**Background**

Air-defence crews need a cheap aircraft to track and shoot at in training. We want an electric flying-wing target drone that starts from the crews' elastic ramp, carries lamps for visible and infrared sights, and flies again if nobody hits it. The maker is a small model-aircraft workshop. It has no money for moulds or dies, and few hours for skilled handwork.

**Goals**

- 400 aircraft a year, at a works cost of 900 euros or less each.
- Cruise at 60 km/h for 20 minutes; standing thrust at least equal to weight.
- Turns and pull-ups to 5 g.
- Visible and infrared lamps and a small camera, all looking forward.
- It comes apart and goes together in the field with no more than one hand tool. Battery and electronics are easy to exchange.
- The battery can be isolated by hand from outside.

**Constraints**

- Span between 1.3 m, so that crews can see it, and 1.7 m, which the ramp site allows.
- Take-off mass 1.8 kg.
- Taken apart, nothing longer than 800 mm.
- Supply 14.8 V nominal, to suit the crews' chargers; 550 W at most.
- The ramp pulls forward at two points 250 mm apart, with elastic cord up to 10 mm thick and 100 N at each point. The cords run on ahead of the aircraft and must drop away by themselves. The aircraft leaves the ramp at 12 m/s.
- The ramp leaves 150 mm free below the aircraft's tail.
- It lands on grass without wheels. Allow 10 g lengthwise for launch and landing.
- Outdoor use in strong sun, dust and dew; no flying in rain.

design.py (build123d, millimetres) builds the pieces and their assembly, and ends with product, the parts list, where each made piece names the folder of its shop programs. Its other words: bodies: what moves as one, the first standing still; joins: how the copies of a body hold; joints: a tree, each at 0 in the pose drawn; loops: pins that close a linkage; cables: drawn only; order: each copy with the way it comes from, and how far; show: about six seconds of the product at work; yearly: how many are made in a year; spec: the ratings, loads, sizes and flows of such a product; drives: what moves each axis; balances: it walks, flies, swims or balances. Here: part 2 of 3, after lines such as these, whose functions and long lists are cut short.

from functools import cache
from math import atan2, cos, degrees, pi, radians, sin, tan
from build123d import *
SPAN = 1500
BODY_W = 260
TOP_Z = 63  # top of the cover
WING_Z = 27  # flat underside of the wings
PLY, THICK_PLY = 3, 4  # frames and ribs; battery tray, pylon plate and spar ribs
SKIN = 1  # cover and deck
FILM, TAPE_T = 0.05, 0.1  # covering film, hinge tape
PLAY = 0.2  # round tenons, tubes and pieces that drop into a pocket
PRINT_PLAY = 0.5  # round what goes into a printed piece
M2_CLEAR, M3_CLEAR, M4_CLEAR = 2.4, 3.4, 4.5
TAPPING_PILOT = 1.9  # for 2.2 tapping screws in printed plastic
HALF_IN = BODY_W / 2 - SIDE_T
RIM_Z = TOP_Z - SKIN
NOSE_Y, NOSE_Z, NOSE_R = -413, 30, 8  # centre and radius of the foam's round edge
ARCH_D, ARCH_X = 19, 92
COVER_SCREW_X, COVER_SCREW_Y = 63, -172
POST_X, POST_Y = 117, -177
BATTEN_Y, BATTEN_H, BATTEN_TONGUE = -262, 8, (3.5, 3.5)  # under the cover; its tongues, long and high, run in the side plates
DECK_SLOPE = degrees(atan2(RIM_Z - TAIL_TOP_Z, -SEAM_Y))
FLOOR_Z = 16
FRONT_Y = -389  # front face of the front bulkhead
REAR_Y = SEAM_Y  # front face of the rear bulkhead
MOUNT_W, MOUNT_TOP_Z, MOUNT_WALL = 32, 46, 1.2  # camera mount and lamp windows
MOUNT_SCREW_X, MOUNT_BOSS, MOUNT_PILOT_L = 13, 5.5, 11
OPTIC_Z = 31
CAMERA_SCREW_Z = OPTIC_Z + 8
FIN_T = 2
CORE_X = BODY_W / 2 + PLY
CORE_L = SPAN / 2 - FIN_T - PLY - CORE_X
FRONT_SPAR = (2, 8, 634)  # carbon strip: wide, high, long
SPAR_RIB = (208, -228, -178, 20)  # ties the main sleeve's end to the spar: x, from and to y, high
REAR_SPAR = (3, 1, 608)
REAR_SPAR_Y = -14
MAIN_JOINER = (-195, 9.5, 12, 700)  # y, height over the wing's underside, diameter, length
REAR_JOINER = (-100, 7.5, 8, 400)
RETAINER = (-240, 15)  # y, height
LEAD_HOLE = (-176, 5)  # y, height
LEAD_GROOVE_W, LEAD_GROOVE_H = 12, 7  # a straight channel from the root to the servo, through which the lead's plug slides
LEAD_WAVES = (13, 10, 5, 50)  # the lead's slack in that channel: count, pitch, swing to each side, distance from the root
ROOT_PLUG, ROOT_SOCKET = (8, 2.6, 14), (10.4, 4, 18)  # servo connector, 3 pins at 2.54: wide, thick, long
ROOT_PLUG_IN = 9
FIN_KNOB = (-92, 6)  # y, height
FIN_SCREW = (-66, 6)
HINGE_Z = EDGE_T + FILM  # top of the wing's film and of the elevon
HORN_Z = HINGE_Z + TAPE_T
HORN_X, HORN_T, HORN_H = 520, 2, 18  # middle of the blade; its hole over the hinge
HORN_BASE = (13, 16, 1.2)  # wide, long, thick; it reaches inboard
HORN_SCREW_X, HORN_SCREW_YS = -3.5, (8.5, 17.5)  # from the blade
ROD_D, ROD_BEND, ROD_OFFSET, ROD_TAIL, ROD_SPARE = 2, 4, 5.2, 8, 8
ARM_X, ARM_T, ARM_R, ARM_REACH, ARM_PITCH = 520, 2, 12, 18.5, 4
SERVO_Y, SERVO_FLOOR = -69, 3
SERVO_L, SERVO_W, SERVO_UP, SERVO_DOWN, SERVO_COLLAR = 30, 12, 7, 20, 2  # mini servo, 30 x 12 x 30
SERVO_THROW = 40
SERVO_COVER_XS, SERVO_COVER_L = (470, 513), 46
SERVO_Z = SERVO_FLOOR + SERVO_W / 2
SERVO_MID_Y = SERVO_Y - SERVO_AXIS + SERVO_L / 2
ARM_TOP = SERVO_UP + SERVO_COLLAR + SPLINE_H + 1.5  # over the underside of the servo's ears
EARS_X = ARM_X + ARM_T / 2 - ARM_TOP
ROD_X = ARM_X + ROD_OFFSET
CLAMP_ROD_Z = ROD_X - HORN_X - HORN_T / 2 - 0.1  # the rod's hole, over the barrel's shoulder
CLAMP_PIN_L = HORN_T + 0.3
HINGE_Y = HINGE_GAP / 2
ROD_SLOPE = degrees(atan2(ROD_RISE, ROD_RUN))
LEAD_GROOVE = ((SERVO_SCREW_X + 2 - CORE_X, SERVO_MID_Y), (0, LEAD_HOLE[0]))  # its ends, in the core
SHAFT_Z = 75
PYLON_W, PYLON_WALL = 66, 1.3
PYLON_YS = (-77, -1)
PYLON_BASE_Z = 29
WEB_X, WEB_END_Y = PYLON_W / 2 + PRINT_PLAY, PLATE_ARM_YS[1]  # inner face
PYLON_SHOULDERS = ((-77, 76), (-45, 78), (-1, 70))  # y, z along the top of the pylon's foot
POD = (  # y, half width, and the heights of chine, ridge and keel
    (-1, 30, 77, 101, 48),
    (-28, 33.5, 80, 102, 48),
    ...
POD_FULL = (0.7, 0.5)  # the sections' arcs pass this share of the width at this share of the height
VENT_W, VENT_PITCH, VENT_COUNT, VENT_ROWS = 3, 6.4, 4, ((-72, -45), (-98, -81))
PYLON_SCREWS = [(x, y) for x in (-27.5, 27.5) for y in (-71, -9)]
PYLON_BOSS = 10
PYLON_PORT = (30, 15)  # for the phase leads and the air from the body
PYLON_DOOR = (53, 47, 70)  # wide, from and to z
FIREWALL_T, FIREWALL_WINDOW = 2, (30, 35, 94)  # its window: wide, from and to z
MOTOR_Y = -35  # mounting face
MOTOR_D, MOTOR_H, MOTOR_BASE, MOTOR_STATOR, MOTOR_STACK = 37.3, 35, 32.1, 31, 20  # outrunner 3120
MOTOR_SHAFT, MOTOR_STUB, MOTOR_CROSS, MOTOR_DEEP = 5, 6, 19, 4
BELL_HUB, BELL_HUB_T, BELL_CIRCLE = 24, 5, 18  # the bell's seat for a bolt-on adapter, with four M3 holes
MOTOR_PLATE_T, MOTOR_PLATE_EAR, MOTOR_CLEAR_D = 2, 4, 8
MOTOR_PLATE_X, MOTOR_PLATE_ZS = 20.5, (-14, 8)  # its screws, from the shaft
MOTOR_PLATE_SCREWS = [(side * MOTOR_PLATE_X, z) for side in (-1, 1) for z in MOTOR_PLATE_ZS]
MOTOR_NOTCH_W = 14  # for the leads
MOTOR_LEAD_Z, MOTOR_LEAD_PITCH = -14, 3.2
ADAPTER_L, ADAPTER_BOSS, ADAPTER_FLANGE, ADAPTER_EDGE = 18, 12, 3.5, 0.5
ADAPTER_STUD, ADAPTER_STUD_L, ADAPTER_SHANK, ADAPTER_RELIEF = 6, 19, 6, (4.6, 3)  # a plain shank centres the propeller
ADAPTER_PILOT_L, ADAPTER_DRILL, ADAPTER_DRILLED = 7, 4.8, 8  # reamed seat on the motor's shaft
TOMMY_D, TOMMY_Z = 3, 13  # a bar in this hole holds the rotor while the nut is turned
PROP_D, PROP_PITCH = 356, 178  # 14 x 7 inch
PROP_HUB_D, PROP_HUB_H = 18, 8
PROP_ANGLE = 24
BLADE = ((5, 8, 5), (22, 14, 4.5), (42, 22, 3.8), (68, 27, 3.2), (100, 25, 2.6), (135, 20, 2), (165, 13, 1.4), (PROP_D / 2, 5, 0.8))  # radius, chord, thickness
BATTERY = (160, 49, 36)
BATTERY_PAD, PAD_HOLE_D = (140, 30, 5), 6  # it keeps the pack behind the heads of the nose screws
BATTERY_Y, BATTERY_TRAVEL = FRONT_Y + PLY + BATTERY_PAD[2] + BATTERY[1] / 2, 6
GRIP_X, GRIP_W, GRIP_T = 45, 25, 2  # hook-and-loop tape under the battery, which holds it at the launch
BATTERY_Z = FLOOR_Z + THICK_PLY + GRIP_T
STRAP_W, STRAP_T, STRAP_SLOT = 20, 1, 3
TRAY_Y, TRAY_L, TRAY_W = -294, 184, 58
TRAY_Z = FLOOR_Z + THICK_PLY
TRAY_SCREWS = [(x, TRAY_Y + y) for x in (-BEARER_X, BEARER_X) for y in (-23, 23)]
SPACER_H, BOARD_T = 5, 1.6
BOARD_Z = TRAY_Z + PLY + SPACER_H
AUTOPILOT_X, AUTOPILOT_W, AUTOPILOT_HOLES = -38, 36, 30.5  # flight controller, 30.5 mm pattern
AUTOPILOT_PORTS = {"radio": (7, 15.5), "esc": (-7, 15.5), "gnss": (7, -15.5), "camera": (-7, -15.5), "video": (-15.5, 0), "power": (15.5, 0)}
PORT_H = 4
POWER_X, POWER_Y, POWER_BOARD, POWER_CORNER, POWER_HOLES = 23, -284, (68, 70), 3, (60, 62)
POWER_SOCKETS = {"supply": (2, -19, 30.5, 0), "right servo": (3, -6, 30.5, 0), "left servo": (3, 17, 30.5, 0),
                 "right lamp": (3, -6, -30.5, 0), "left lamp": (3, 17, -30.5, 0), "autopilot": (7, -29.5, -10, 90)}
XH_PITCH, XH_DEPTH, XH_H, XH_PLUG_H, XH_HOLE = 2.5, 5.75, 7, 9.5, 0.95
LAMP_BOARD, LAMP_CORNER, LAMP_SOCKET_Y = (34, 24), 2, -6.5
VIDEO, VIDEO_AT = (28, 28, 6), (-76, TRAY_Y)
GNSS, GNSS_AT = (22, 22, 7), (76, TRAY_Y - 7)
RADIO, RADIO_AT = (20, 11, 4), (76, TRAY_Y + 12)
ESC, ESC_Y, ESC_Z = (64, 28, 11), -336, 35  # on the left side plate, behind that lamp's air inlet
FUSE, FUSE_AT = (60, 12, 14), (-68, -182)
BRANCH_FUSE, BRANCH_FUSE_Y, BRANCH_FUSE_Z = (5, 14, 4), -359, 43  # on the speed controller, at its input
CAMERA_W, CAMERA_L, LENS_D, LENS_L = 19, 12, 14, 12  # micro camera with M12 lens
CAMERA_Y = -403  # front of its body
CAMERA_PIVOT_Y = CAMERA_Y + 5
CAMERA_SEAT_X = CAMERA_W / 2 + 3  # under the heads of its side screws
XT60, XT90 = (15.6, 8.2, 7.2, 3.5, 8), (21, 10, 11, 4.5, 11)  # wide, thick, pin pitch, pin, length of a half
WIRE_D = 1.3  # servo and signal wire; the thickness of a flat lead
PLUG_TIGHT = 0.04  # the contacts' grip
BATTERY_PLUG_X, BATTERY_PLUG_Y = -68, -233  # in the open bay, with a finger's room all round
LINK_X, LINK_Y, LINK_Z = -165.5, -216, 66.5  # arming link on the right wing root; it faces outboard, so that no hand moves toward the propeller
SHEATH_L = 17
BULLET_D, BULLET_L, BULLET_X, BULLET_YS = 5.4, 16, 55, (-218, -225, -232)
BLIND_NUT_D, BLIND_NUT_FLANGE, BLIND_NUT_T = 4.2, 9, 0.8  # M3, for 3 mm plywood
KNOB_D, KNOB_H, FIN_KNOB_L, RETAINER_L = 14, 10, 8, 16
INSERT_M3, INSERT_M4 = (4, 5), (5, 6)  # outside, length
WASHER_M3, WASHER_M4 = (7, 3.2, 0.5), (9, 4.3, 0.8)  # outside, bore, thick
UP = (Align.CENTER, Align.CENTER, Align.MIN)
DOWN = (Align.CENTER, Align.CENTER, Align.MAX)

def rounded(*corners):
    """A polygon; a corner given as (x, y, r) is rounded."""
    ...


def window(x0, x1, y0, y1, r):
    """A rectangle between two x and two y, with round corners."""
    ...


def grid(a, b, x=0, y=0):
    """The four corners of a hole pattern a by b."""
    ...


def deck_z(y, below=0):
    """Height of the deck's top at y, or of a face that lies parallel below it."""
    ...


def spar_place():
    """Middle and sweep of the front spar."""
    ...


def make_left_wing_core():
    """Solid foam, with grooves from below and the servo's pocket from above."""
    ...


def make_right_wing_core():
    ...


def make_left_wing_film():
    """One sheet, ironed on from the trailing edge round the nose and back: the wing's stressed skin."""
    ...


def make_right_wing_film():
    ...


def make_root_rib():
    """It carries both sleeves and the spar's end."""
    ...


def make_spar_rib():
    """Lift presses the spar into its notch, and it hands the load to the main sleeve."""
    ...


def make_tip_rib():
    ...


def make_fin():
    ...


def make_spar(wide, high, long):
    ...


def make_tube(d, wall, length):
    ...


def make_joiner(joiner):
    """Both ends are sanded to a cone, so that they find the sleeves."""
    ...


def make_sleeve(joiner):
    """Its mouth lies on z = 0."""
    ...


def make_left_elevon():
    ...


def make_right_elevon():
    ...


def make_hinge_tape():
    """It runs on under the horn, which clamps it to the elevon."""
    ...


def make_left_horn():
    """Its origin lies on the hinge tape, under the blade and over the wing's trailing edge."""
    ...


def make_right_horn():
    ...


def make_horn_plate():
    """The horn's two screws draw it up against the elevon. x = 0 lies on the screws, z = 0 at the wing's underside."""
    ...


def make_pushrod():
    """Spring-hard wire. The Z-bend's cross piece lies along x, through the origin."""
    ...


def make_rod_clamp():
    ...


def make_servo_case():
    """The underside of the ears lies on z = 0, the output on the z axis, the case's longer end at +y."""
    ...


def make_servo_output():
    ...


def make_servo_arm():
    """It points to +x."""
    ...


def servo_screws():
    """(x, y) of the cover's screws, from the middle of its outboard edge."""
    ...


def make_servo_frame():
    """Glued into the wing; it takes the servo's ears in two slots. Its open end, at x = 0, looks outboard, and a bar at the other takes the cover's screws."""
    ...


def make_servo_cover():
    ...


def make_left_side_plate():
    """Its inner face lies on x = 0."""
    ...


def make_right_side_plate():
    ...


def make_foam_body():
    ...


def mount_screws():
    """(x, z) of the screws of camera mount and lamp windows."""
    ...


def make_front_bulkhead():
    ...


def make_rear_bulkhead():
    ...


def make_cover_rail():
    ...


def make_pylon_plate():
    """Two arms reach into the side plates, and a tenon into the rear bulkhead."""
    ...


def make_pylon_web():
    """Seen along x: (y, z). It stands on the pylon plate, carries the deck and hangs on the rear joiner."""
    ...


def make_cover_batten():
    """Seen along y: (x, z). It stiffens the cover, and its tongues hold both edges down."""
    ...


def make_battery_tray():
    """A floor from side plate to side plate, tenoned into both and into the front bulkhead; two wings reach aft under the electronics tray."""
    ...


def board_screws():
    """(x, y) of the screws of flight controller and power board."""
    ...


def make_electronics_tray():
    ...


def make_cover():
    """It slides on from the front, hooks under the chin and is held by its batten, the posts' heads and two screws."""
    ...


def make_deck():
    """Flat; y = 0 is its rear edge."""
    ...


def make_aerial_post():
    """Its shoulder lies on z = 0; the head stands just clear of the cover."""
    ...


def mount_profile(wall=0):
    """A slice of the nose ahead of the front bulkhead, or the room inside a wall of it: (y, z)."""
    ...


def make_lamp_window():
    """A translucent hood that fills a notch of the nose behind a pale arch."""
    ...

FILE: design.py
def make_camera_mount():
    """A black block that fills the middle notch of the nose, behind the dark arch."""
    back = Plane((0, FRONT_Y, OPTIC_Z), z_dir=(0, -1, 0), x_dir=(1, 0, 0))
    with BuildPart() as mount:
        extrude(Plane.YZ * mount_profile(), amount=MOUNT_W / 2, both=True)
        with BuildSketch(back):
            with Locations((0, -CAMERA_W / 2 - PRINT_PLAY)):
                Rectangle(CAMERA_W + PRINT_PLAY, MOUNT_TOP_Z, align=(Align.CENTER, Align.MIN))
        extrude(amount=FRONT_Y - CAMERA_Y + PRINT_PLAY, mode=Mode.SUBTRACT)
        with BuildSketch(back):
            Circle(LENS_D / 2 + 0.4)
        extrude(amount=FRONT_Y - NOSE_Y + 2 * NOSE_R, mode=Mode.SUBTRACT)
        with BuildSketch(back):
            with Locations((0, CAMERA_SCREW_Z - OPTIC_Z)), GridLocations(2 * MOUNT_SCREW_X, 0, 2, 1):
                Circle(TAPPING_PILOT / 2)
        extrude(amount=MOUNT_PILOT_L, mode=Mode.SUBTRACT)
        with Locations(*[Plane((side * MOUNT_W / 2, CAMERA_PIVOT_Y, OPTIC_Z), z_dir=(side, 0, 0)) for side in (-1, 1)]):
            CounterBoreHole(M2_CLEAR / 2, 2.4, MOUNT_W / 2 - CAMERA_SEAT_X, MOUNT_W / 2)
    return mount.part


# ================================================================ pylon and propeller drive
def pod(wall=0):
    """The leaf-shaped bow and hood of the pylon, or the room inside it."""
    across, high = POD_FULL
    with BuildPart() as shape:
        for k, (y, half, chine, ridge, keel) in enumerate(POD):
            grow = wall * (1.25 + 0.05 * k)  # the wall is measured across sections that slope more toward the bow
            half, ridge, keel = half - grow, ridge - grow, keel + grow
            with BuildSketch(Plane.XZ.offset(-y)):
                with BuildLine():
                    for side, end in ((1, ridge), (-1, ridge), (-1, keel), (1, keel)):
                        ThreePointArc((side * half, chine), (side * half * across, chine + (end - chine) * high), (0, end))
                make_face()
        loft()
    return shape.part


def pylon_foot(wall=0):
    """The square foot of the pylon, or the room inside it."""
    (front, front_z), (mid, mid_z), (back, back_z) = PYLON_SHOULDERS
    with BuildPart() as foot:
        with BuildSketch(Plane.YZ):
            Polygon((front + wall, PYLON_BASE_Z - wall), (back - wall, PYLON_BASE_Z - wall), (back - wall, back_z - wall), (mid, mid_z - wall), (front + wall, front_z - wall), align=None)
        extrude(amount=PYLON_W / 2 - wall, both=True)
    return foot.part


def firewall():
    """A frame across the pylon with a thick pad on each side for the motor plate; it reaches out beyond the walls."""
    seat = Plane.XZ.offset(MOTOR_PLATE_T - MOTOR_Y)
    wide, *heights = FIREWALL_WINDOW
    low, high = (SHAFT_Z + z for z in MOTOR_PLATE_ZS)
    with BuildPart() as frame:
        with BuildSketch(seat):
            Rectangle(2 * PYLON_W, 2 * SHAFT_Z, align=(Align.CENTER, Align.MIN))
            add(window(-wide / 2, wide / 2, *heights, 8), mode=Mode.SUBTRACT)
        extrude(amount=FIREWALL_T)
        with BuildSketch(seat):
            for side in (-1, 1):
                add(window(side * (MOTOR_PLATE_X - MOTOR_PLATE_EAR - 0.5), side * PYLON_W, low - MOTOR_PLATE_EAR - 0.5, high + MOTOR_PLATE_EAR + 0.5, 2))
        extrude(amount=INSERT_M3[1] + 3)
    return frame.part


def make_pylon():
    seat = Plane((0, MOTOR_Y - MOTOR_PLATE_T, SHAFT_Z), z_dir=(0, -1, 0), x_dir=(1, 0, 0))
    wall = PYLON_WALL
    with BuildPart() as room:
        add(pod(wall))
        split(bisect_by=Plane.XZ.offset(-POD[-2][0]), keep=Keep.BOTTOM)  # the bow's tip stays solid
        add(pylon_foot(wall))
        add(firewall(), mode=Mode.SUBTRACT)
    with BuildPart() as pylon:
        add(pod())
        add(pylon_foot())
        add(room.part, mode=Mode.SUBTRACT)
        with BuildSketch(Plane.XZ.offset(-PYLON_YS[1])):  # the motor and its plate go in from behind
            add(window(-PYLON_DOOR[0] / 2, PYLON_DOOR[0] / 2, *PYLON_DOOR[1:], 3))
        extrude(amount=PYLON_YS[1] - MOTOR_Y + MOTOR_PLATE_T, mode=Mode.SUBTRACT)
        with BuildSketch(seat):
            with Locations(*MOTOR_PLATE_SCREWS):
                Circle(INSERT_M3[0] / 2)
        extrude(amount=INSERT_M3[1] + 1.5, mode=Mode.SUBTRACT)
        with Locations(*[(x, y, PYLON_BASE_Z) for x, y in PYLON_SCREWS]):
            Box(PYLON_BOSS, PYLON_BOSS, INSERT_M4[1] + 3, align=UP)
            Cylinder(INSERT_M4[0] / 2, INSERT_M4[1] + 1.5, align=UP, mode=Mode.SUBTRACT)
        with Locations((0, PYLON_YS[0], PYLON_BASE_Z)):
            Box(PYLON_PORT[0], 4 * wall, PYLON_PORT[1], align=UP, mode=Mode.SUBTRACT)
        with BuildSketch(Plane.XY.offset(SHAFT_Z + 1)):
            for front, back in VENT_ROWS:
                with Locations((0, (front + back) / 2)), GridLocations(VENT_PITCH, 0, VENT_COUNT, 1):
                    SlotOverall(back - front, VENT_W, rotation=90)
        extrude(amount=PYLON_W, mode=Mode.SUBTRACT)
    return pylon.part


def motor_holes():
    """The motor's cross of four M3 holes, set diagonally so that its leads leave at the bottom."""
    return [(MOTOR_CROSS / 2 * cos(radians(a)), MOTOR_CROSS / 2 * sin(radians(a))) for a in (45, 135, 225, 315)]


def bell_holes():
    """Four M3 holes in the bell's hub."""
    return [(BELL_CIRCLE / 2 * cos(radians(a)), BELL_CIRCLE / 2 * sin(radians(a))) for a in (45, 135, 225, 315)]


def make_motor_plate():
    """Its origin is the motor's axis."""
    (low, high), ear = MOTOR_PLATE_ZS, MOTOR_PLATE_EAR
    with BuildPart() as plate:
        with BuildSketch():
            add(window(-MOTOR_PLATE_X - ear, MOTOR_PLATE_X + ear, low - ear, high + ear, ear))
            Circle(MOTOR_CLEAR_D / 2, mode=Mode.SUBTRACT)
            with Locations(*motor_holes(), *MOTOR_PLATE_SCREWS):
                Circle(M3_CLEAR / 2, mode=Mode.SUBTRACT)
            add(window(-MOTOR_NOTCH_W / 2, MOTOR_NOTCH_W / 2, low - 2 * ear, MOTOR_LEAD_Z + 3, 2), mode=Mode.SUBTRACT)
        extrude(amount=MOTOR_PLATE_T)
    return plate.part


def make_motor_base():
    with BuildPart() as base:
        with BuildSketch():
            Circle(MOTOR_BASE / 2)
            with PolarLocations(MOTOR_BASE / 2, 4):
                Circle(MOTOR_BASE * 0.17, mode=Mode.SUBTRACT)  # open between the four arms
        extrude(amount=MOTOR_DEEP)
        Cylinder(MOTOR_STATOR * 0.2, MOTOR_H - BELL_HUB_T - 0.5, align=UP)  # tube with the two ball bearings
        with Locations(*motor_holes()):
            Hole(1.5)
        Hole(MOTOR_STATOR * 0.1 + 0.1)
    return base.part


def make_motor_windings():
    with BuildPart() as stator:
        with Locations((0, 0, (MOTOR_DEEP + MOTOR_H - BELL_HUB_T) / 2)):
            Cylinder(MOTOR_STATOR / 2, MOTOR_STACK)
            Cylinder(MOTOR_STATOR / 2 - 1, MOTOR_H - BELL_HUB_T - MOTOR_DEEP - 1)  # the coils stand out at both ends
            Hole(MOTOR_STATOR * 0.2)
            with PolarLocations(MOTOR_STATOR * 0.42, 12):
                Box(MOTOR_STATOR * 0.3, MOTOR_STATOR * 0.04, MOTOR_H, mode=Mode.SUBTRACT)
    return stator.part


def make_motor_bell():
    with BuildPart() as bell:
        with BuildSketch(Plane.XY.offset(MOTOR_DEEP + 0.5)):
            Circle(MOTOR_D / 2)
            Circle(MOTOR_STATOR / 2 + 0.25, mode=Mode.SUBTRACT)  # steel ring with the magnets
        extrude(amount=MOTOR_H - MOTOR_DEEP - 1.5)
        with BuildSketch(Plane.XY.offset(MOTOR_H - 2.5)):
            Circle(MOTOR_D / 2)
            with PolarLocations((BELL_HUB + MOTOR_STATOR) / 4 + 0.1, 6, 30):
                RectangleRounded(3.2, 9, 1.2, mode=Mode.SUBTRACT)  # air windows
        extrude(amount=1.5)
        with Locations((0, 0, MOTOR_H)):
            Cylinder(BELL_HUB / 2, BELL_HUB_T, align=DOWN)
            Cylinder(MOTOR_STATOR * 0.1, MOTOR_H - 0.5, align=DOWN)
            Cylinder(MOTOR_SHAFT / 2 - 0.01, MOTOR_STUB, align=UP)
        chamfer(bell.edges().group_by(Axis.Z)[-1], 0.5)
        with Locations(*[(x, y, MOTOR_H) for x, y in bell_holes()]):
            Hole(1.5, BELL_HUB_T)
    return bell.part


def make_propeller_adapter():
    """Centred on the motor's shaft and bolted to the bell, it carries the propeller clear of the tail. Its M6 thread is left-handed, so that the drive tightens the nut."""
    r, boss, stud, bore, edge = BELL_HUB / 2, ADAPTER_BOSS / 2, ADAPTER_STUD / 2, MOTOR_SHAFT / 2, ADAPTER_EDGE
    neck, shank, end, drill = ADAPTER_RELIEF[0] / 2, ADAPTER_L + ADAPTER_SHANK, ADAPTER_L + ADAPTER_STUD_L, ADAPTER_DRILL / 2
    relief = shank + ADAPTER_RELIEF[1]
    with BuildPart() as adapter:
        with BuildSketch(Plane.XZ):
            Polygon((bore, edge), (bore + edge, 0), (r - edge, 0), (r, edge), (r, ADAPTER_FLANGE - edge), (r - edge, ADAPTER_FLANGE), (boss, ADAPTER_FLANGE),
                    (boss, ADAPTER_L - edge), (boss - edge, ADAPTER_L), (stud, ADAPTER_L), (stud, shank), (neck, shank), (neck, relief), (stud, relief),
                    (stud, end - 0.7), (stud - 0.7, end), (0, end), (0, ADAPTER_DRILLED + drill / tan(radians(59))), (drill, ADAPTER_DRILLED),
                    (drill, ADAPTER_PILOT_L), (bore, ADAPTER_PILOT_L), align=None)
        revolve(axis=Axis.Z)
        with Locations(*[(x, y, ADAPTER_FLANGE) for x, y in bell_holes()]):
            Hole(M3_CLEAR / 2)
        with Locations(Plane((0, 0, TOMMY_Z), z_dir=(1, 0, 0))):
            Hole(TOMMY_D / 2)
    return adapter.part


def make_propeller():
    """Right-handed, with its front face on z = 0; it blows toward +z."""
    with BuildPart() as blade:
        for radius, chord, thick in BLADE:
            twist = min(degrees(atan2(PROP_PITCH, 2 * pi * radius)), 38)
            with BuildSketch(Plane((radius, 0, PROP_HUB_H / 2), x_dir=(0, cos(radians(twist)), sin(radians(twist))), z_dir=(1, 0, 0))):
                nose, tail = (-0.42 * chord, 0), (0.58 * chord, 0)
                with BuildLine():
                    Bezier(nose, (nose[0], -thick), (0, -thick), tail)
                    Bezier(tail, (0, 0.3 * thick), (nose[0], 0.4 * thick), nose)
                make_face()
        loft()
    with BuildPart() as propeller:
        Cylinder(PROP_HUB_D / 2, PROP_HUB_H, align=UP)
        with PolarLocations(0, 2):
            add(blade.part)
        Hole(ADAPTER_STUD / 2 + 0.03)
    return propeller.part


# ================================================================ battery, boards and units
def make_battery():
    with BuildPart() as battery:
        Box(*BATTERY, align=UP)
        fillet(battery.edges().filter_by(Axis.X), 3)
    return battery.part


def make_battery_pad():
    """Foam between battery and front bulkhead, with holes for the screws of the camera mount."""
    with BuildPart() as pad:
        with BuildSketch():
            RectangleRounded(*BATTERY_PAD[:2], 3)
            with GridLocations(2 * MOUNT_SCREW_X, 0, 2, 1):
                Circle(PAD_HOLE_D / 2, mode=Mode.SUBTRACT)
        extrude(amount=BATTERY_PAD[2])
    return pad.part


def make_battery_grip():
    with BuildPart() as grip:
        Box(GRIP_W, BATTERY[1] + BATTERY_TRAVEL, GRIP_T, align=UP)
    return grip.part


def make_main_fuse():
    with BuildPart() as fuse:
        Box(*FUSE, align=UP)
        fillet(fuse.edges().filter_by(Axis.X), 3)
    return fuse.part


def make_branch_fuse():
    with BuildPart() as fuse:
        Box(*BRANCH_FUSE)
        fillet(fuse.edges().filter_by(Axis.Y), 1)
    return fuse.part


def root_plug_outline(more=0):
    """Two cut corners key a servo plug."""
    w, t = (ROOT_PLUG[0] + more) / 2, (ROOT_PLUG[1] + more) / 2
    return rounded((-w, -t), (w, -t), (w, t - 0.8), (w - 0.8, t), (0.8 - w, t), (-w, t - 0.8))


def make_root_socket():
    """Its mouth lies on z = 0."""
    with BuildPart() as socket:
        Box(*ROOT_SOCKET, align=DOWN)
        extrude(root_plug_outline(), amount=ROOT_PLUG_IN, dir=(0, 0, -1), mode=Mode.SUBTRACT)
    return socket.part


def make_root_plug():
    with BuildPart() as plug:
        extrude(Pos(0, 0, -ROOT_PLUG_IN) * root_plug_outline(PLUG_TIGHT), amount=ROOT_PLUG[2], dir=(0, 0, 1))
    return plug.part


def make_battery_strap():
    """Round the battery and the middle of its tray; z = 0 is the tray's underside."""
    high = THICK_PLY + GRIP_T + BATTERY[2]
    with BuildPart() as strap:
        with BuildSketch(Plane.XZ):
            with Locations((0, high / 2)):
                RectangleRounded(BATTERY[0] + 2 * STRAP_T, high + 2 * STRAP_T, STRAP_T)
                Rectangle(BATTERY[0], high, mode=Mode.SUBTRACT)
            with Locations((BATTERY[0] / 4, high + 1.5 * STRAP_T)):
                Rectangle(50, STRAP_T)  # hook-and-loop overlap
        extrude(amount=STRAP_W / 2, both=True)
    return strap.part


def xh_pins(pins):
    """x of each pin of a JST XH socket, from its middle."""
    return [(k - (pins - 1) / 2) * XH_PITCH for k in range(pins)]


def make_power_board():
    with BuildPart() as board:
        with BuildSketch():
            RectangleRounded(*POWER_BOARD, POWER_CORNER)
            with Locations(*grid(*POWER_HOLES)):
                Circle(1.6, mode=Mode.SUBTRACT)
            for pins, x, y, turn in POWER_SOCKETS.values():
                with Locations(Location((x, y), turn)), Locations(*[(pin, 0) for pin in xh_pins(pins)]):
                    Circle(XH_HOLE / 2, mode=Mode.SUBTRACT)
        extrude(amount=BOARD_T)
    return board.part


def make_lamp_board():
    with BuildPart() as board:
        with BuildSketch():
            RectangleRounded(*LAMP_BOARD, LAMP_CORNER)
            with GridLocations(2 * MOUNT_SCREW_X, 0, 2, 1):
                Circle(1.35, mode=Mode.SUBTRACT)
            with Locations(*[(pin, LAMP_SOCKET_Y) for pin in xh_pins(3)]):
                Circle(XH_HOLE / 2, mode=Mode.SUBTRACT)
        extrude(amount=BOARD_T)
    return board.part


def xh_room(pins, tight=0):
    """The plug's outline in a JST XH socket, with its key."""
    with BuildSketch() as room:
        Rectangle(XH_PITCH * (pins - 1) + 3.2 + tight, XH_DEPTH - 1.6 + tight)
        with Locations((0, -XH_DEPTH / 2 + 0.8)):
            Rectangle(XH_PITCH * (pins - 1) - 1, 1.6)
    return room.sketch


def make_xh_socket(pins):
    with BuildPart() as socket:
        Box(XH_PITCH * (pins - 1) + 4.9, XH_DEPTH, XH_H, align=UP)
        extrude(Pos(0, 0, 2) * xh_room(pins), amount=XH_H, mode=Mode.SUBTRACT)
        with Locations(*[(x, 0) for x in xh_pins(pins)]):
            Cylinder(XH_HOLE / 2 - 0.05, 3.2, align=DOWN)
    return socket.part


def make_xh_plug(pins):
    with BuildPart() as plug:
        extrude(Pos(0, 0, 2) * xh_room(pins, PLUG_TIGHT), amount=XH_H - 2)
        with Locations((0, 0, XH_H)):
            Box(XH_PITCH * (pins - 1) + 4.8, XH_DEPTH - 1.6, XH_PLUG_H - XH_H, align=UP)
    return plug.part


def xt_outline(size, less=0):
    """The keyed outline of an XT plug."""
    w, t = size[0] / 2 - less, size[1] / 2 - less
    return rounded((-w, -t), (w - 0.6 * t, -t), (w, -0.4 * t), (w, 0.4 * t), (w - 0.6 * t, t), (-w, t))


def make_xt_socket(size):
    """The grip lies below z = 0, the nose above."""
    _, _, pitch, pin, half = size
    with BuildPart() as socket:
        extrude(xt_outline(size), amount=-half)
        extrude(xt_outline(size, 0.9), amount=half - 1)
        with GridLocations(pitch, 0, 2, 1):
            Cylinder(pin / 2, half, align=UP, mode=Mode.SUBTRACT)
    return socket.part


def make_xt_plug(size):
    _, _, pitch, pin, half = size
    with BuildPart() as plug:
        extrude(xt_outline(size), amount=half + 5)
        extrude(xt_outline(size, 0.9), amount=half - 1, mode=Mode.SUBTRACT)
        with Locations((0, 0, 1)), GridLocations(pitch, 0, 2, 1):
            Cylinder((pin + PLUG_TIGHT) / 2, half, align=UP)
    return plug.part


def make_link_sheath():
    """The cap over the arming socket's solder cups; the leads enter at its end."""
    with BuildPart() as sheath:
        with Locations((0, 0, -XT90[4])):
            Box(XT90[0], XT90[1], SHEATH_L, align=DOWN)
        fillet(sheath.edges().group_by(Axis.Z)[0], 2.5)
    return sheath.part


def make_link_pad():
    """Hook-and-loop pad between the arming socket and the curved top of the right wing."""
    with BuildPart() as pad:
        with Locations((LINK_X + CORE_X + XT90[4] + SHEATH_L / 2 - 3, LINK_Y, LINK_Z - XT90[1] / 2 - WING_Z)):
            Box(SHEATH_L + 6, XT90[0] + 4, 3, align=DOWN)
        add(make_right_wing_core(), mode=Mode.SUBTRACT)
    return pad.part


def make_bullet_plug():
    with BuildPart() as plug:
        Cylinder(BULLET_D / 2, BULLET_L, rotation=(0, 90, 0))
        chamfer(plug.edges().filter_by(GeomType.CIRCLE), 0.6)
    return plug.part


def make_speed_controller():
    long, wide, high = ESC
    with BuildPart() as esc:
        Box(long, wide, high, align=UP)
        fillet(esc.edges().filter_by(Axis.X), 1.5)
        with Locations((6, 0, high)), GridLocations(0, 3.5, 1, 7):
            Box(long - 22, 2, 3, align=DOWN, mode=Mode.SUBTRACT)  # fins of the heat sink
    return esc.part


def make_flight_controller():
    with BuildPart() as autopilot:
        with BuildSketch():
            RectangleRounded(AUTOPILOT_W, AUTOPILOT_W, 3)
            with Locations(*grid(AUTOPILOT_HOLES, AUTOPILOT_HOLES)):
                Circle(1.6, mode=Mode.SUBTRACT)
        extrude(amount=BOARD_T)
        with Locations((0, 0, BOARD_T)):
            with Locations((-3, 0)):
                Box(10, 10, 1.5, align=UP)  # processor
            with Locations((7, 5), (7, -5)):
                Box(3, 3, 1, align=UP)  # gyro and barometer
            for x, y in AUTOPILOT_PORTS.values():
                with Locations(Location((x, y), 0 if y else 90)):
                    Box(8, 4, PORT_H, align=UP)  # JST SH socket with its plug
    return autopilot.part


def make_video_transmitter():
    wide, long, high = VIDEO
    with BuildPart() as unit:
        Box(wide, long, high, align=UP)
        fillet(unit.edges().filter_by(Axis.Z), 2)
        with Locations((0, 0, high)), GridLocations(3.5, 0, 6, 1):
            Box(1.8, long - 8, 2, align=DOWN, mode=Mode.SUBTRACT)
    return unit.part


def make_gnss_receiver():
    wide, long, high = GNSS
    with BuildPart() as unit:
        Box(wide, long, high - 4, align=UP)
        with BuildSketch(Plane.XY.offset(high - 4)):
            RectangleRounded(wide - 4, long - 4, 2)  # ceramic patch aerial
        extrude(amount=4)
    return unit.part


def make_radio_receiver():
    with BuildPart() as unit:
        Box(*RADIO, align=UP)
        fillet(unit.edges().filter_by(Axis.X), 1)
    return unit.part


def make_camera():
    """The front of its body lies on z = 0; it looks along +z."""
    with BuildPart() as camera:
        with BuildSketch():
            RectangleRounded(CAMERA_W, CAMERA_W, 1.5)
        extrude(amount=-CAMERA_L)
        Cylinder(LENS_D / 2 - 1, LENS_L, align=UP)
        with Locations((0, 0, LENS_L)):
            Cylinder(LENS_D / 2, 4, align=DOWN)
            Cone(3, 5, 1, align=DOWN, mode=Mode.SUBTRACT)
        with Locations(*[Plane((side * CAMERA_W / 2, 0, CAMERA_Y - CAMERA_PIVOT_Y), z_dir=(side, 0, 0)) for side in (-1, 1)]):
            Hole(1, 4)
    return camera.part


# ================================================================ standard parts
def make_screw(d, length, head_d, head_h, socket=0.0, point=0.0):
    """A button or pan head screw, with a hexagon socket or else a cross recess; a tapping screw has a point."""
    tip = (0.2, -length, point) if point else (0.38 * d, -length, 0.12 * d)
    land = 0.15 * head_h if socket else 0.45 * head_h
    with BuildPart() as screw:
        with BuildSketch(Plane.XZ):
            with BuildLine():
                Polyline((0.25 * head_d, head_h), (0, head_h), (0, -length), tip[:2], (d / 2, tip[2] - length), (d / 2, 0), (head_d / 2, 0), (head_d / 2, land))
                SagittaArc((0.25 * head_d, head_h), (head_d / 2, land), 0.1 * head_h)
            make_face()
        revolve(axis=Axis.Z)
        with BuildSketch(Plane.XY.offset(head_h)):
            if socket:
                RegularPolygon(socket / 2, 6, major_radius=False)
            else:
                Rectangle(0.45 * head_d, 0.12 * head_d)
                Rectangle(0.12 * head_d, 0.45 * head_d)
        extrude(amount=-0.6 * head_h, mode=Mode.SUBTRACT)
    return screw.part


def make_set_screw(length):
    with BuildPart() as screw:
        Cylinder(1.5, length, align=DOWN)
        chamfer(screw.edges().group_by(Axis.Z)[0], 0.35)
        with BuildSketch():
            RegularPolygon(0.75, 6, major_radius=False)
        extrude(amount=-1.2, mode=Mode.SUBTRACT)
    return screw.part


def make_thumb_screw(length):
    with BuildPart() as screw:
        Cylinder(KNOB_D / 2, KNOB_H, align=UP)
        chamfer(screw.edges().group_by(Axis.Z)[-1], 0.8)
        with PolarLocations(KNOB_D / 2, 20):
            Box(0.7, 0.7, KNOB_H, rotation=(0, 0, 45), align=UP, mode=Mode.SUBTRACT)  # knurl
        Cylinder(1.5, length, align=DOWN)
    return screw.part


def make_nut(d, flats, high, collar=0.0):
    with BuildPart() as nut:
        with BuildSketch():
            RegularPolygon(flats / 2, 6, major_radius=False)
        extrude(amount=high)
        if collar:
            Cylinder(0.46 * flats, high + collar, align=UP)  # holds the nylon ring
        Hole(d / 2)
    return nut.part


def make_blind_nut():
    """Its flange seats on z = 0 and its knurled barrel is pressed into the plywood below."""
    with BuildPart() as nut:
        Cylinder(BLIND_NUT_FLANGE / 2, BLIND_NUT_T, align=UP)
        Cylinder(BLIND_NUT_D / 2, PLY - 0.1, align=DOWN)
        Hole(1.5)
    return nut.part


def make_ring(outside, bore, high):
    """A washer or spacer on z = 0."""
    return make_tube(outside, (outside - bore) / 2, high)


def make_insert(d, outside, length):
    with BuildPart() as insert:
        Cylinder(outside / 2, length, align=DOWN)
        Hole(d / 2)
    return insert.part


# ================================================================ placing
def at(point, z_dir=(0, 0, 1), x_dir=None):
    return Plane(point, z_dir=z_dir, x_dir=x_dir or ((0, 1, 0) if abs(z_dir[0]) > 0.9 else (1, 0, 0))).location


def upright(x):
    """For a flat piece drawn in (y, z), with its lower face at x."""
    return Plane.YZ.offset(x).location


def on_wing(side, x, y, z):
    return side * x, y, WING_Z + z


SIDES = (1, -1)  # left, right
FORE, AFT, ABOVE, BELOW = (0, -1, 0), (0, 1, 0), (0, 0, 1), (0, 0, -1)
ROD_WAY = (0, cos(radians(ROD_SLOPE)), sin(radians(ROD_SLOPE)))

if __name__ == "__main__":
    def ribs(x, thick):
        """Both places of a flat piece that stands x out from the middle."""
        return [Pos(0, 0, WING_Z) * upright(x), Pos(0, 0, WING_Z) * upright(-x - thick)]

    def outboard(x, y, z, way=1, x_dir=None):
        """Both places of a piece on the wings whose axis points outboard (way 1) or inboard (-1)."""
        return [at(on_wing(side, x, y, z), (side * way, 0, 0), x_dir) for side in SIDES]

    left, right = Pos(CORE_X, 0, WING_Z), Pos(-CORE_X, 0, WING_Z)
    turned = Rot(0, 180, 0)
    frame_places = [Pos(on_wing(side, SERVO_COVER_XS[1], SERVO_MID_Y, SERVO_FLOOR)) * Rot(0, 0, 90 - 90 * side) for side in SIDES]
    root_places = [at(on_wing(side, CORE_X, *LEAD_HOLE), (side, 0, 0), (0, side, 0)) for side in SIDES]
    servo_places = [at(on_wing(side, EARS_X, SERVO_Y, SERVO_Z), (side, 0, 0), (0, 0, -side)) for side in SIDES]
    arm_places = outboard(EARS_X, SERVO_Y, SERVO_Z, x_dir=ABOVE)
    rod_places = [Pos(on_wing(side, ARM_X, SERVO_Y, SERVO_Z + ARM_R)) * Rot(ROD_SLOPE, 0, 0) * Rot(0, 90 - 90 * side, 0) for side in SIDES]
    clamp_places = outboard(ROD_X - CLAMP_ROD_Z, HINGE_Y, HORN_Z + HORN_H, x_dir=(0, -ROD_WAY[2], ROD_WAY[1]))
    motor_place = at((0, MOTOR_Y, SHAFT_Z), AFT)
    rotor_place = motor_place * Rot(0, 0, -PROP_ANGLE)
    prop_place = rotor_place * Pos(0, 0, MOTOR_H + ADAPTER_L)
    plate_place = at((0, MOTOR_Y, SHAFT_Z), FORE)
    power_place = Pos(POWER_X, POWER_Y, BOARD_Z)
    lamp_places = [at((side * ARCH_X, FRONT_Y + PLY + BOARD_T, OPTIC_Z), FORE) for side in SIDES]
    xh_places = {pins: [power_place * Pos(x, y, BOARD_T) * Rot(0, 0, turn) for n, x, y, turn in POWER_SOCKETS.values() if n == pins] for pins in (2, 3, 7)}
    xh_places[3] += [place * Pos(0, LAMP_SOCKET_Y, 0) * Rot(180, 0, 0) for place in lamp_places]
    xt60_place = at((BATTERY_PLUG_X, BATTERY_PLUG_Y, FLOOR_Z + XT60[1] / 2), (1, 0, 0))
    link_place = at((LINK_X, LINK_Y, LINK_Z), (-1, 0, 0))

    tape, root_rib, spar_rib, tip_rib, fin, web = make_hinge_tape(), make_root_rib(), make_spar_rib(), make_tip_rib(), make_fin(), make_pylon_web()
    front_spar, rear_spar = make_spar(*FRONT_SPAR), make_spar(*REAR_SPAR)
    main_sleeve, rear_sleeve, root_socket, root_plug = make_sleeve(MAIN_JOINER), make_sleeve(REAR_JOINER), make_root_socket(), make_root_plug()
    servo_case, servo_output, servo_arm, servo_cover = make_servo_case(), make_servo_output(), make_servo_arm(), make_servo_cover()
    pushrod, rod_clamp, post, lamp_window, lamp_board = make_pushrod(), make_rod_clamp(), make_aerial_post(), make_lamp_window(), make_lamp_board()
    servo_frame, horn_plate, grip = make_servo_frame(), make_horn_plate(), make_battery_grip()
    retainer, fin_knob, m2x8, short_tapping = make_thumb_screw(RETAINER_L), make_thumb_screw(FIN_KNOB_L), make_screw(2, 8, 4, 1.6), make_screw(2.2, 6.5, 4.2, 1.8, point=1.8)
    m3x6, m3x8, m3x14 = (make_screw(3, length, 5.7, 1.65, 2) for length in (6, 8, 14))
    m2x6, m4x10, tapping = make_screw(2, 6, 4, 1.6), make_screw(4, 10, 7.6, 2.2, 2.5), make_screw(2.2, 13, 4.2, 1.8, point=1.8)
    m3_washer, m4_washer = make_ring(*WASHER_M3), make_ring(*WASHER_M4)
    blind_nut, m2_nut, m3_nut, spacer = make_blind_nut(), make_nut(2, 4, 1.6), make_nut(3, 5.5, 2.4, 1.6), make_ring(6, 3.2, SPACER_H)
    m3_insert, m4_insert, set_screw, bullet = make_insert(3, *INSERT_M3), make_insert(4, *INSERT_M4), make_set_screw(4), make_bullet_plug()
    socket_3, plug_3 = make_xh_socket(3), make_xh_plug(3)

    assembly = Compound(children=[
        make_foam_body(),  # Foam body-1
        Pos(HALF_IN, 0, 0) * make_left_side_plate(),  # Left side plate-1
        Pos(-HALF_IN, 0, 0) * make_right_side_plate(),  # Right side plate-1

        at((0, FRONT_Y + PLY, 0), FORE) * make_front_bulkhead(),  # Front bulkhead-1
        at((0, REAR_Y + PLY, 0), FORE) * make_rear_bulkhead(),  # Rear bulkhead-1
        Pos(0, 0, RIM_Z - PLY) * make_cover_rail(),  # Cover rail-1
        Pos(0, 0, PYLON_BASE_Z - THICK_PLY) * make_pylon_plate(),  # Pylon plate-1
        *[upright(x) * web for x in (WEB_X, -WEB_X - PLY)],  # Pylon web
        Pos(0, 0, FLOOR_Z) * make_battery_tray(),  # Battery tray-1
        Pos(0, 0, deck_z(0, SKIN)) * Rot(-DECK_SLOPE, 0, 0) * Pos(0, -PLAY, 0) * make_deck(),  # Deck-1
        make_cover(),  # Cover-1
        at((0, BATTEN_Y + PLY / 2, 0), FORE) * make_cover_batten(),  # Cover batten-1
        *[at((side * COVER_SCREW_X, COVER_SCREW_Y, TOP_Z)) * m3x6 for side in SIDES],  # Cover screw
        *[at((side * COVER_SCREW_X, COVER_SCREW_Y, RIM_Z - PLY), BELOW) * blind_nut for side in SIDES],  # Rail nut
        *[Pos(side * POST_X, POST_Y, RIM_Z) * post for side in SIDES],  # Aerial post
        at(on_wing(-1, MAIN_JOINER[3] / 2, *MAIN_JOINER[:2]), (1, 0, 0)) * make_joiner(MAIN_JOINER),  # Main joiner-1
        at(on_wing(-1, REAR_JOINER[3] / 2, *REAR_JOINER[:2]), (1, 0, 0)) * make_joiner(REAR_JOINER),  # Rear joiner-1
        *[place * retainer for place in outboard(HALF_IN, *RETAINER, -1)],  # Wing retainer
        *[place * root_socket for place in root_places],  # Root socket
        *[place * root_plug for place in root_places],  # Root plug

        left * make_left_wing_core(),  # Left wing core-1
        right * make_right_wing_core(),  # Right wing core-1
        left * make_left_wing_film(),  # Left wing film-1
        right * make_right_wing_film(),  # Right wing film-1
        *[place * spar_place() * front_spar for place in (left, right * Pos(0, 0, FRONT_SPAR[1]) * turned)],  # Front spar
        *[Pos(on_wing(side, CORE_X + CORE_L / 2, REAR_SPAR_Y, 0)) * rear_spar for side in SIDES],  # Rear spar
        *[place * main_sleeve for place in outboard(BODY_W / 2, *MAIN_JOINER[:2])],  # Main sleeve
        *[place * rear_sleeve for place in outboard(BODY_W / 2, *REAR_JOINER[:2])],  # Rear sleeve
        *[place * root_rib for place in ribs(BODY_W / 2, PLY)],  # Root rib
        *[place * spar_rib for place in ribs(CORE_X + SPAR_RIB[0] - THICK_PLY / 2, THICK_PLY)],  # Spar rib
        *[place * blind_nut for place in outboard(CORE_X, *RETAINER)],  # Root nut
        *[place * tip_rib for place in ribs(CORE_X + CORE_L, PLY)],  # Tip rib
        *[place * blind_nut for hole in (FIN_KNOB, FIN_SCREW) for place in outboard(CORE_X + CORE_L, *hole, -1)],  # Tip nut
        *[place * fin for place in ribs(SPAN / 2 - FIN_T, FIN_T)],  # Fin
        *[place * fin_knob for place in outboard(SPAN / 2, *FIN_KNOB)],  # Fin knob
        *[place * m3x6 for place in outboard(SPAN / 2, *FIN_SCREW)],  # Fin screw

        *[place * servo_case for place in servo_places],  # Servo case
        *[place * servo_output for place in arm_places],  # Servo output
        *[place * servo_arm for place in arm_places],  # Servo arm
        *[place * Pos(0, 0, ARM_TOP) * m2x6 for place in arm_places],  # Arm screw
        *[place * servo_frame for place in frame_places],  # Servo frame
        *[place * Pos(0, 0, SERVO_W) * servo_cover for place in frame_places],  # Servo cover
        *[place * Pos(x, y, SERVO_W + SKIN) * short_tapping for place in frame_places for x, y in servo_screws()],  # Servo cover screw
        *[place * pushrod for place in rod_places],  # Pushrod
        *[place * rod_clamp for place in clamp_places],  # Rod clamp
        *[place * Pos(0, 0, CLAMP_ROD_Z + ROD_D / 2 + 4) * set_screw for place in clamp_places],  # Clamp screw
        *[place * Pos(0, 0, -CLAMP_PIN_L) * turned * m2_nut for place in clamp_places],  # Clamp nut
        Pos(0, 0, WING_Z) * make_left_elevon(),  # Left elevon-1
        Pos(0, 0, WING_Z) * make_right_elevon(),  # Right elevon-1
        *[place * tape for place in (Pos(0, 0, WING_Z + HINGE_Z), Pos(0, 0, WING_Z + HORN_Z) * turned)],  # Hinge tape
        Pos(on_wing(1, HORN_X, 0, HORN_Z)) * make_left_horn(),  # Left horn-1
        Pos(on_wing(-1, HORN_X, 0, HORN_Z)) * make_right_horn(),  # Right horn-1
        *[Pos(on_wing(side, HORN_X + HORN_SCREW_X, 0, 0)) * horn_plate for side in SIDES],  # Horn plate
        *[Pos(on_wing(side, HORN_X + HORN_SCREW_X, y, HORN_Z + HORN_BASE[2])) * m2x8 for side in SIDES for y in HORN_SCREW_YS],  # Horn screw

        make_pylon(),  # Pylon-1
        *[at((x, y, PYLON_BASE_Z), BELOW) * m4_insert for x, y in PYLON_SCREWS],  # Pylon insert
        *[at((x, y, PYLON_BASE_Z - THICK_PLY), BELOW) * m4_washer for x, y in PYLON_SCREWS],  # Pylon washer
        *[at((x, y, PYLON_BASE_Z - THICK_PLY - WASHER_M4[2]), BELOW) * m4x10 for x, y in PYLON_SCREWS],  # Pylon screw
        plate_place * make_motor_plate(),  # Motor plate-1
        *[plate_place * Pos(x, z, MOTOR_PLATE_T) * turned * m3_insert for x, z in MOTOR_PLATE_SCREWS],  # Plate insert
        *[plate_place * Pos(x, z, 0) * turned * m3x6 for x, z in MOTOR_PLATE_SCREWS],  # Plate screw
        *[plate_place * Pos(x, z, MOTOR_PLATE_T) * m3_washer for x, z in motor_holes()],  # Motor washer
        *[plate_place * Pos(x, z, MOTOR_PLATE_T + WASHER_M3[2]) * m3x6 for x, z in motor_holes()],  # Motor screw
        motor_place * make_motor_base(),  # Motor base-1
        motor_place * make_motor_windings(),  # Motor windings-1
        rotor_place * make_motor_bell(),  # Motor bell-1
        rotor_place * Pos(0, 0, MOTOR_H) * make_propeller_adapter(),  # Propeller adapter-1
        *[rotor_place * Pos(x, y, MOTOR_H + ADAPTER_FLANGE) * m3x8 for x, y in bell_holes()],  # Adapter screw
        prop_place * make_propeller(),  # Propeller-1
        prop_place * Pos(0, 0, PROP_HUB_H) * make_ring(12, 6.4, 1.6),  # Propeller washer-1
        prop_place * Pos(0, 0, PROP_HUB_H + 1.6) * make_nut(6, 10, 5.2, 1.8),  # Propeller nut-1

        make_camera_mount(),  # Camera mount-1
        at((0, CAMERA_Y, OPTIC_Z), FORE) * make_camera(),  # Camera-1
        *[at((side * CAMERA_SEAT_X, CAMERA_PIVOT_Y, OPTIC_Z), (side, 0, 0)) * m2x6 for side in SIDES],  # Camera screw
        *[Pos(side * ARCH_X, 0, 0) * lamp_window for side in SIDES],  # Lamp window
        *[place * lamp_board for place in lamp_places],  # Lamp board
        *[at((x, FRONT_Y + PLY + BOARD_T * (abs(x) > MOUNT_W), z), AFT) * tapping for x, z in mount_screws()],  # Nose screw

        Pos(0, 0, TRAY_Z) * make_electronics_tray(),  # Electronics tray-1
        *[at((x, y, FLOOR_Z), BELOW) * blind_nut for x, y in TRAY_SCREWS],  # Tray nut
        *[at((x, y, TRAY_Z + PLY)) * m3_washer for x, y in TRAY_SCREWS],  # Tray washer
        *[at((x, y, TRAY_Z + PLY + WASHER_M3[2])) * m3x8 for x, y in TRAY_SCREWS],  # Tray screw
        power_place * make_power_board(),  # Power board-1
        Pos(AUTOPILOT_X, TRAY_Y, BOARD_Z) * make_flight_controller(),  # Flight controller-1
        *[Pos(x, y, TRAY_Z + PLY) * spacer for x, y in board_screws()],  # Board spacer
        *[at((x, y, TRAY_Z), BELOW) * m3x14 for x, y in board_screws()],  # Board screw
        *[Pos(x, y, BOARD_Z + BOARD_T) * m3_nut for x, y in board_screws()],  # Board nut
        xh_places[2][0] * make_xh_socket(2),  # Supply socket-1
        xh_places[2][0] * make_xh_plug(2),  # Supply plug-1
        *[place * socket_3 for place in xh_places[3]],  # Lead socket
        *[place * plug_3 for place in xh_places[3]],  # Lead plug
        xh_places[7][0] * make_xh_socket(7),  # Control socket-1
        xh_places[7][0] * make_xh_plug(7),  # Control plug-1
        Pos(*VIDEO_AT, TRAY_Z + PLY) * make_video_transmitter(),  # Video transmitter-1
        Pos(*GNSS_AT, TRAY_Z + PLY) * make_gnss_receiver(),  # GNSS receiver-1
        Pos(*RADIO_AT, TRAY_Z + PLY) * make_radio_receiver(),  # Radio receiver-1
        at((HALF_IN, ESC_Y, ESC_Z), (-1, 0, 0)) * make_speed_controller(),  # Speed controller-1
        Pos(*FUSE_AT, FLOOR_Z) * make_main_fuse(),  # Main fuse-1
        Pos(HALF_IN - ESC[2] - BRANCH_FUSE[0] / 2, BRANCH_FUSE_Y, BRANCH_FUSE_Z) * make_branch_fuse(),  # Branch fuse-1
        *[Pos(BULLET_X, y, FLOOR_Z + BULLET_D / 2) * bullet for y in BULLET_YS],  # Phase plug
        at((0, FRONT_Y + PLY, CAMERA_SCREW_Z), AFT) * make_battery_pad(),  # Battery pad-1
        *[Pos(side * GRIP_X, BATTERY_Y + BATTERY_TRAVEL / 2, TRAY_Z) * grip for side in SIDES],  # Hook-and-loop tape
        Pos(0, BATTERY_Y, BATTERY_Z) * make_battery(),  # Battery-1
        Pos(0, BATTERY_Y, FLOOR_Z) * make_battery_strap(),  # Battery strap-1
        xt60_place * make_xt_socket(XT60),  # Battery socket-1
        xt60_place * make_xt_plug(XT60),  # Harness plug-1
        right * make_link_pad(),  # Link pad-1
        link_place * make_link_sheath(),  # Link sheath-1
        link_place * make_xt_socket(XT90),  # Link socket-1
        link_place * make_xt_plug(XT90),  # Arming plug-1
    ])


# ================================================================ product
def made(folder, material, finish, **more):
    return {"folder": folder, "material": material, "finish": finish, **more}


def bought(name, material, finish, grams, **more):
    return {"bought": name, "material": material, "finish": finish, "grams": grams, **more}


def thread(male, d, pitch, start, end):
    return {"male": male, "d": d, "pitch": pitch, "from": list(start), "to": list(end)}


def copies(name, count):
    return [f"{name}-{k}" for k in range(1, count + 1)]


def put(names, way=None, travel=0, **more):
    step = {"put": [names] if isinstance(names, str) else names, **more}
    return step | {"from": list(way), "travel": travel} if way else step


def group(name, *steps):
    return {"group": name, "steps": list(steps)}


def lead(d, colour, *corners):
    """A wire that runs straight from corner to corner and bends at a little over three diameters' radius."""
    points = [Vector(corner) for corner in corners]
    ways = [(b - a).normalized() for a, b in zip(points, points[1:])]
    through = [(points[0], ways[0])]
    for corner, before, after in zip(points[1:], ways, ways[1:]):
        back = 3.3 * d * tan(radians(before.get_angle(after)) / 2)
        through += [(corner - before * back, before), (corner + after * back, after)]
    through.append((points[-1], ways[-1]))
    return {"d": d, "finish": f"{colour} rubber", "through": [["frame", [round(v, 2) for v in point], [round(v, 3) for v in way]] for point, way in through]}


def flat_lead(colours, across, *corners):
    """Three wires side by side, from pin 1 on; across is the way from one to the next, or a list with that way at each corner."""
    wires, ways = [], across if isinstance(across, list) else [across] * len(corners)
    for k, colour in zip((-1, 0, 1), colours):
        points = [Vector(corner) + Vector(way) * (k * WIRE_D) for corner, way in zip(corners, ways)]
        for end, near in ((0, 1), (-1, -2)):  # all three end on the same face
            way = (Vector(corners[near]) - Vector(corners[end])).normalized()
            points[end] -= way * (points[end] - Vector(corners[end])).dot(way)
        wires.append(lead(WIRE_D, colour, *points))
    return wires


def wing_lead(side, colours):
    """From the servo down its channel to the root plug. Its slack stands on edge in waves, and draws out by a hand's width."""
    servo, root = (Vector(end) + Vector(CORE_X, 0) for end in LEAD_GROOVE)
    count, pitch, swing, start = LEAD_WAVES
    along, (hole_y, z), plug_end = (servo - root).normalized(), LEAD_HOLE, CORE_X + ROOT_PLUG[2] - ROOT_PLUG_IN
    beside, flat = along.cross(Vector(ABOVE)) * swing, (0, -side, 0)
    waves = [root + along * (start + pitch * k) + beside * way * (-1) ** k for k in reversed(range(count)) for way in (-1, 1)]
    corners = [(EARS_X - SERVO_DOWN, servo.Y, z), (servo.X, servo.Y, z), *[(wave.X, wave.Y, LEAD_GROOVE_H / 2) for wave in waves], (plug_end + 3, hole_y, z), (plug_end, hole_y, z)]
    return flat_lead(colours, [flat] * 2 + [ABOVE] * len(waves) + [flat] * 2, *[on_wing(side, *corner) for corner in corners])


def plug_top(name, z=BOARD_Z + BOARD_T + XH_PLUG_H, pin=0):
    """Where a lead leaves its plug on the power board."""
    _, x, y, _ = POWER_SOCKETS[name]
    return POWER_X + x + pin, POWER_Y + y, z


def port_top(name, z=BOARD_Z + BOARD_T + PORT_H):
    """The same on the flight controller."""
    x, y = AUTOPILOT_PORTS[name]
    return AUTOPILOT_X + x, TRAY_Y + y, z


WINGS = ((1, 1, "Left"), (2, -1, "Right"))  # copy number, side, name
# On this propeller, standing, with a full pack of 16.8 V: 7,100 rpm, 0.54 N m, 29 A, 490 W and 24 N; about 75 W are lost in the motor, and 40 W in flight
MOTOR = "brushless outrunner motor 3120, 500 KV, shaft 5, for a bolt-on adapter"
SERVO = "digital mini servo 30 x 12 x 30, steel gears, potentiometer, 6 V, 0.75 N m and 1.5 A at stall"
SERVO_RATED = 0.25  # N m that it holds for good: a third of its stall torque
BLIND_NUT = bought("knurled blind nut M3, flange 9, for 3 mm plywood", "steel", "zinc steel", 0.5, threads=[thread(False, 3, 0.5, (0, 0, BLIND_NUT_T), (0, 0, 0.1 - PLY))])
WING_GREY, RIB_GREY, PALE, PLYWOOD = "#b9bcc2 plastic", "#b9bcc2 paint", "#d6d6d4 plastic", "plywood"
COVERING = bought("iron-on polyester covering film, 0.05 thick, 0.7 m of a roll 760 wide", "PET", WING_GREY, 20, flexible=True)


def thumb_screw(length):
    return bought(f"knurled nylon thumb screw M3 x {length}, head 14 x 10", "PA6", "black plastic", 1.7, threads=[thread(True, 3, 0.5, (0, 0, 0), (0, 0, -length))])


def wing_joins(k, name):
    core, film, root = f"{name} wing core-1", f"{name} wing film-1", f"Root rib-{k}"
    # The film is ironed on and the tape is self-adhesive; the servo is hot-glued only at its sides, so that it can be cut out
    glued = ("Front spar", "Rear spar", "Main sleeve", "Rear sleeve", "Root rib", "Spar rib", "Tip rib", "Servo frame", "Servo case")
    return [*[[f"{piece}-{k}", core, "glue"] for piece in glued], [film, core, "glue"], *[[f"Hinge tape-{k}", piece, "glue"] for piece in (film, f"{name} elevon-1")],
            *[[f"{piece}-{k}", rib, "glue"] for piece in ("Front spar", "Main sleeve") for rib in (root, f"Spar rib-{k}")], [f"Rear sleeve-{k}", root, "glue"],
            [f"Root nut-{k}", root, "press"], *[[f"Tip nut-{n}", f"Tip rib-{k}", "press"] for n in (k, k + 2)],
            [f"Root socket-{k}", f"{name} side plate-1", "glue"], [f"Root plug-{k}", f"Root socket-{k}", "press"]]


def wing_joints(side, name, k):
    across = [1, 0, 0]
    return [
        {"name": f"{name} servo", "type": "hinge", "on": "frame", "moves": f"{name} servo arm", "at": list(on_wing(side, ARM_X, SERVO_Y, SERVO_Z)), "axis": across,
         "range": [-SERVO_THROW, SERVO_THROW]},
        {"name": f"{name} rod", "type": "hinge", "on": f"{name} servo arm", "moves": f"{name} pushrod", "at": list(on_wing(side, ARM_X, SERVO_Y, SERVO_Z + ARM_R)), "axis": across},
        {"name": f"{name} elevon", "type": "hinge", "on": "frame", "moves": f"{name} elevon", "at": list(on_wing(side, HORN_X, HINGE_Y, HINGE_Z + TAPE_T / 2)), "axis": across,
         "flexes": f"Hinge tape-{k}"},
    ]


def wing_steps(k, side, name):
    outward, inward, pair = (side, 0, 0), (-side, 0, 0), (2 * k - 1, 2 * k)
    return [
        group(f"{name} root rib", put(f"Root rib-{k}"), put(f"Root nut-{k}", outward, 10)),
        group(f"{name} tip rib", put(f"Tip rib-{k}"), put([f"Tip nut-{k}", f"Tip nut-{k + 2}"], inward, 10)),
        group(f"{name} linkage", put(f"Pushrod-{k}"), put(f"Servo arm-{k}", along=f"Pushrod-{k}")),
        group(f"{name} servo", put([f"Servo case-{k}", f"Servo output-{k}"]), put(f"@{name} linkage", outward, 10), put(f"Arm screw-{k}", outward, 10)),
        group(f"{name} elevon", put(f"{name} elevon-1"), put(f"Hinge tape-{k}", ABOVE, 10), put(f"{name} horn-1", ABOVE, 10), put(f"Horn plate-{k}", BELOW, 10),
              put([f"Horn screw-{n}" for n in pair], ABOVE, 25), put(f"Rod clamp-{k}", outward, 10), put(f"Clamp nut-{k}", inward, 10)),
        group(f"{name} main sleeve", put(f"Main sleeve-{k}"), put(f"Spar rib-{k}", outward, 20)),
        # Sleeves and ribs cure on two mandrels at the joiners' distance. The servo's lead and plug slide down their channel from the pocket
        group(f"{name} wing", put(f"{name} wing core-1"), put(f"@{name} main sleeve", BELOW, 25), put([f"{piece}-{k}" for piece in ("Front spar", "Rear spar", "Rear sleeve")], BELOW, 25),
              put(f"@{name} root rib", inward, 10), put(f"@{name} tip rib", outward, 10), put(f"{name} wing film-1", in_place="wound"),
              put(f"Servo frame-{k}", ABOVE, 30), put(f"@{name} servo", ABOVE, 30), put(f"Servo cover-{k}", ABOVE, 30), put([f"Servo cover screw-{n}" for n in pair], ABOVE, 15),
              put(f"@{name} elevon", ROD_WAY, 40), put(f"Clamp screw-{k}", outward, 10), put(f"Fin-{k}", outward, 10), put([f"Fin knob-{k}", f"Fin screw-{k}"], outward, 15)),
        put(f"Root plug-{k}", outward, 15),  # while the wing stands a hand's width off on its joiners
        put(f"@{name} wing", outward, 230),
        put(f"Wing retainer-{k}", path=[[-side * (RETAINER_L + 2), 0, 0], [0, 0, 40]]),
    ]
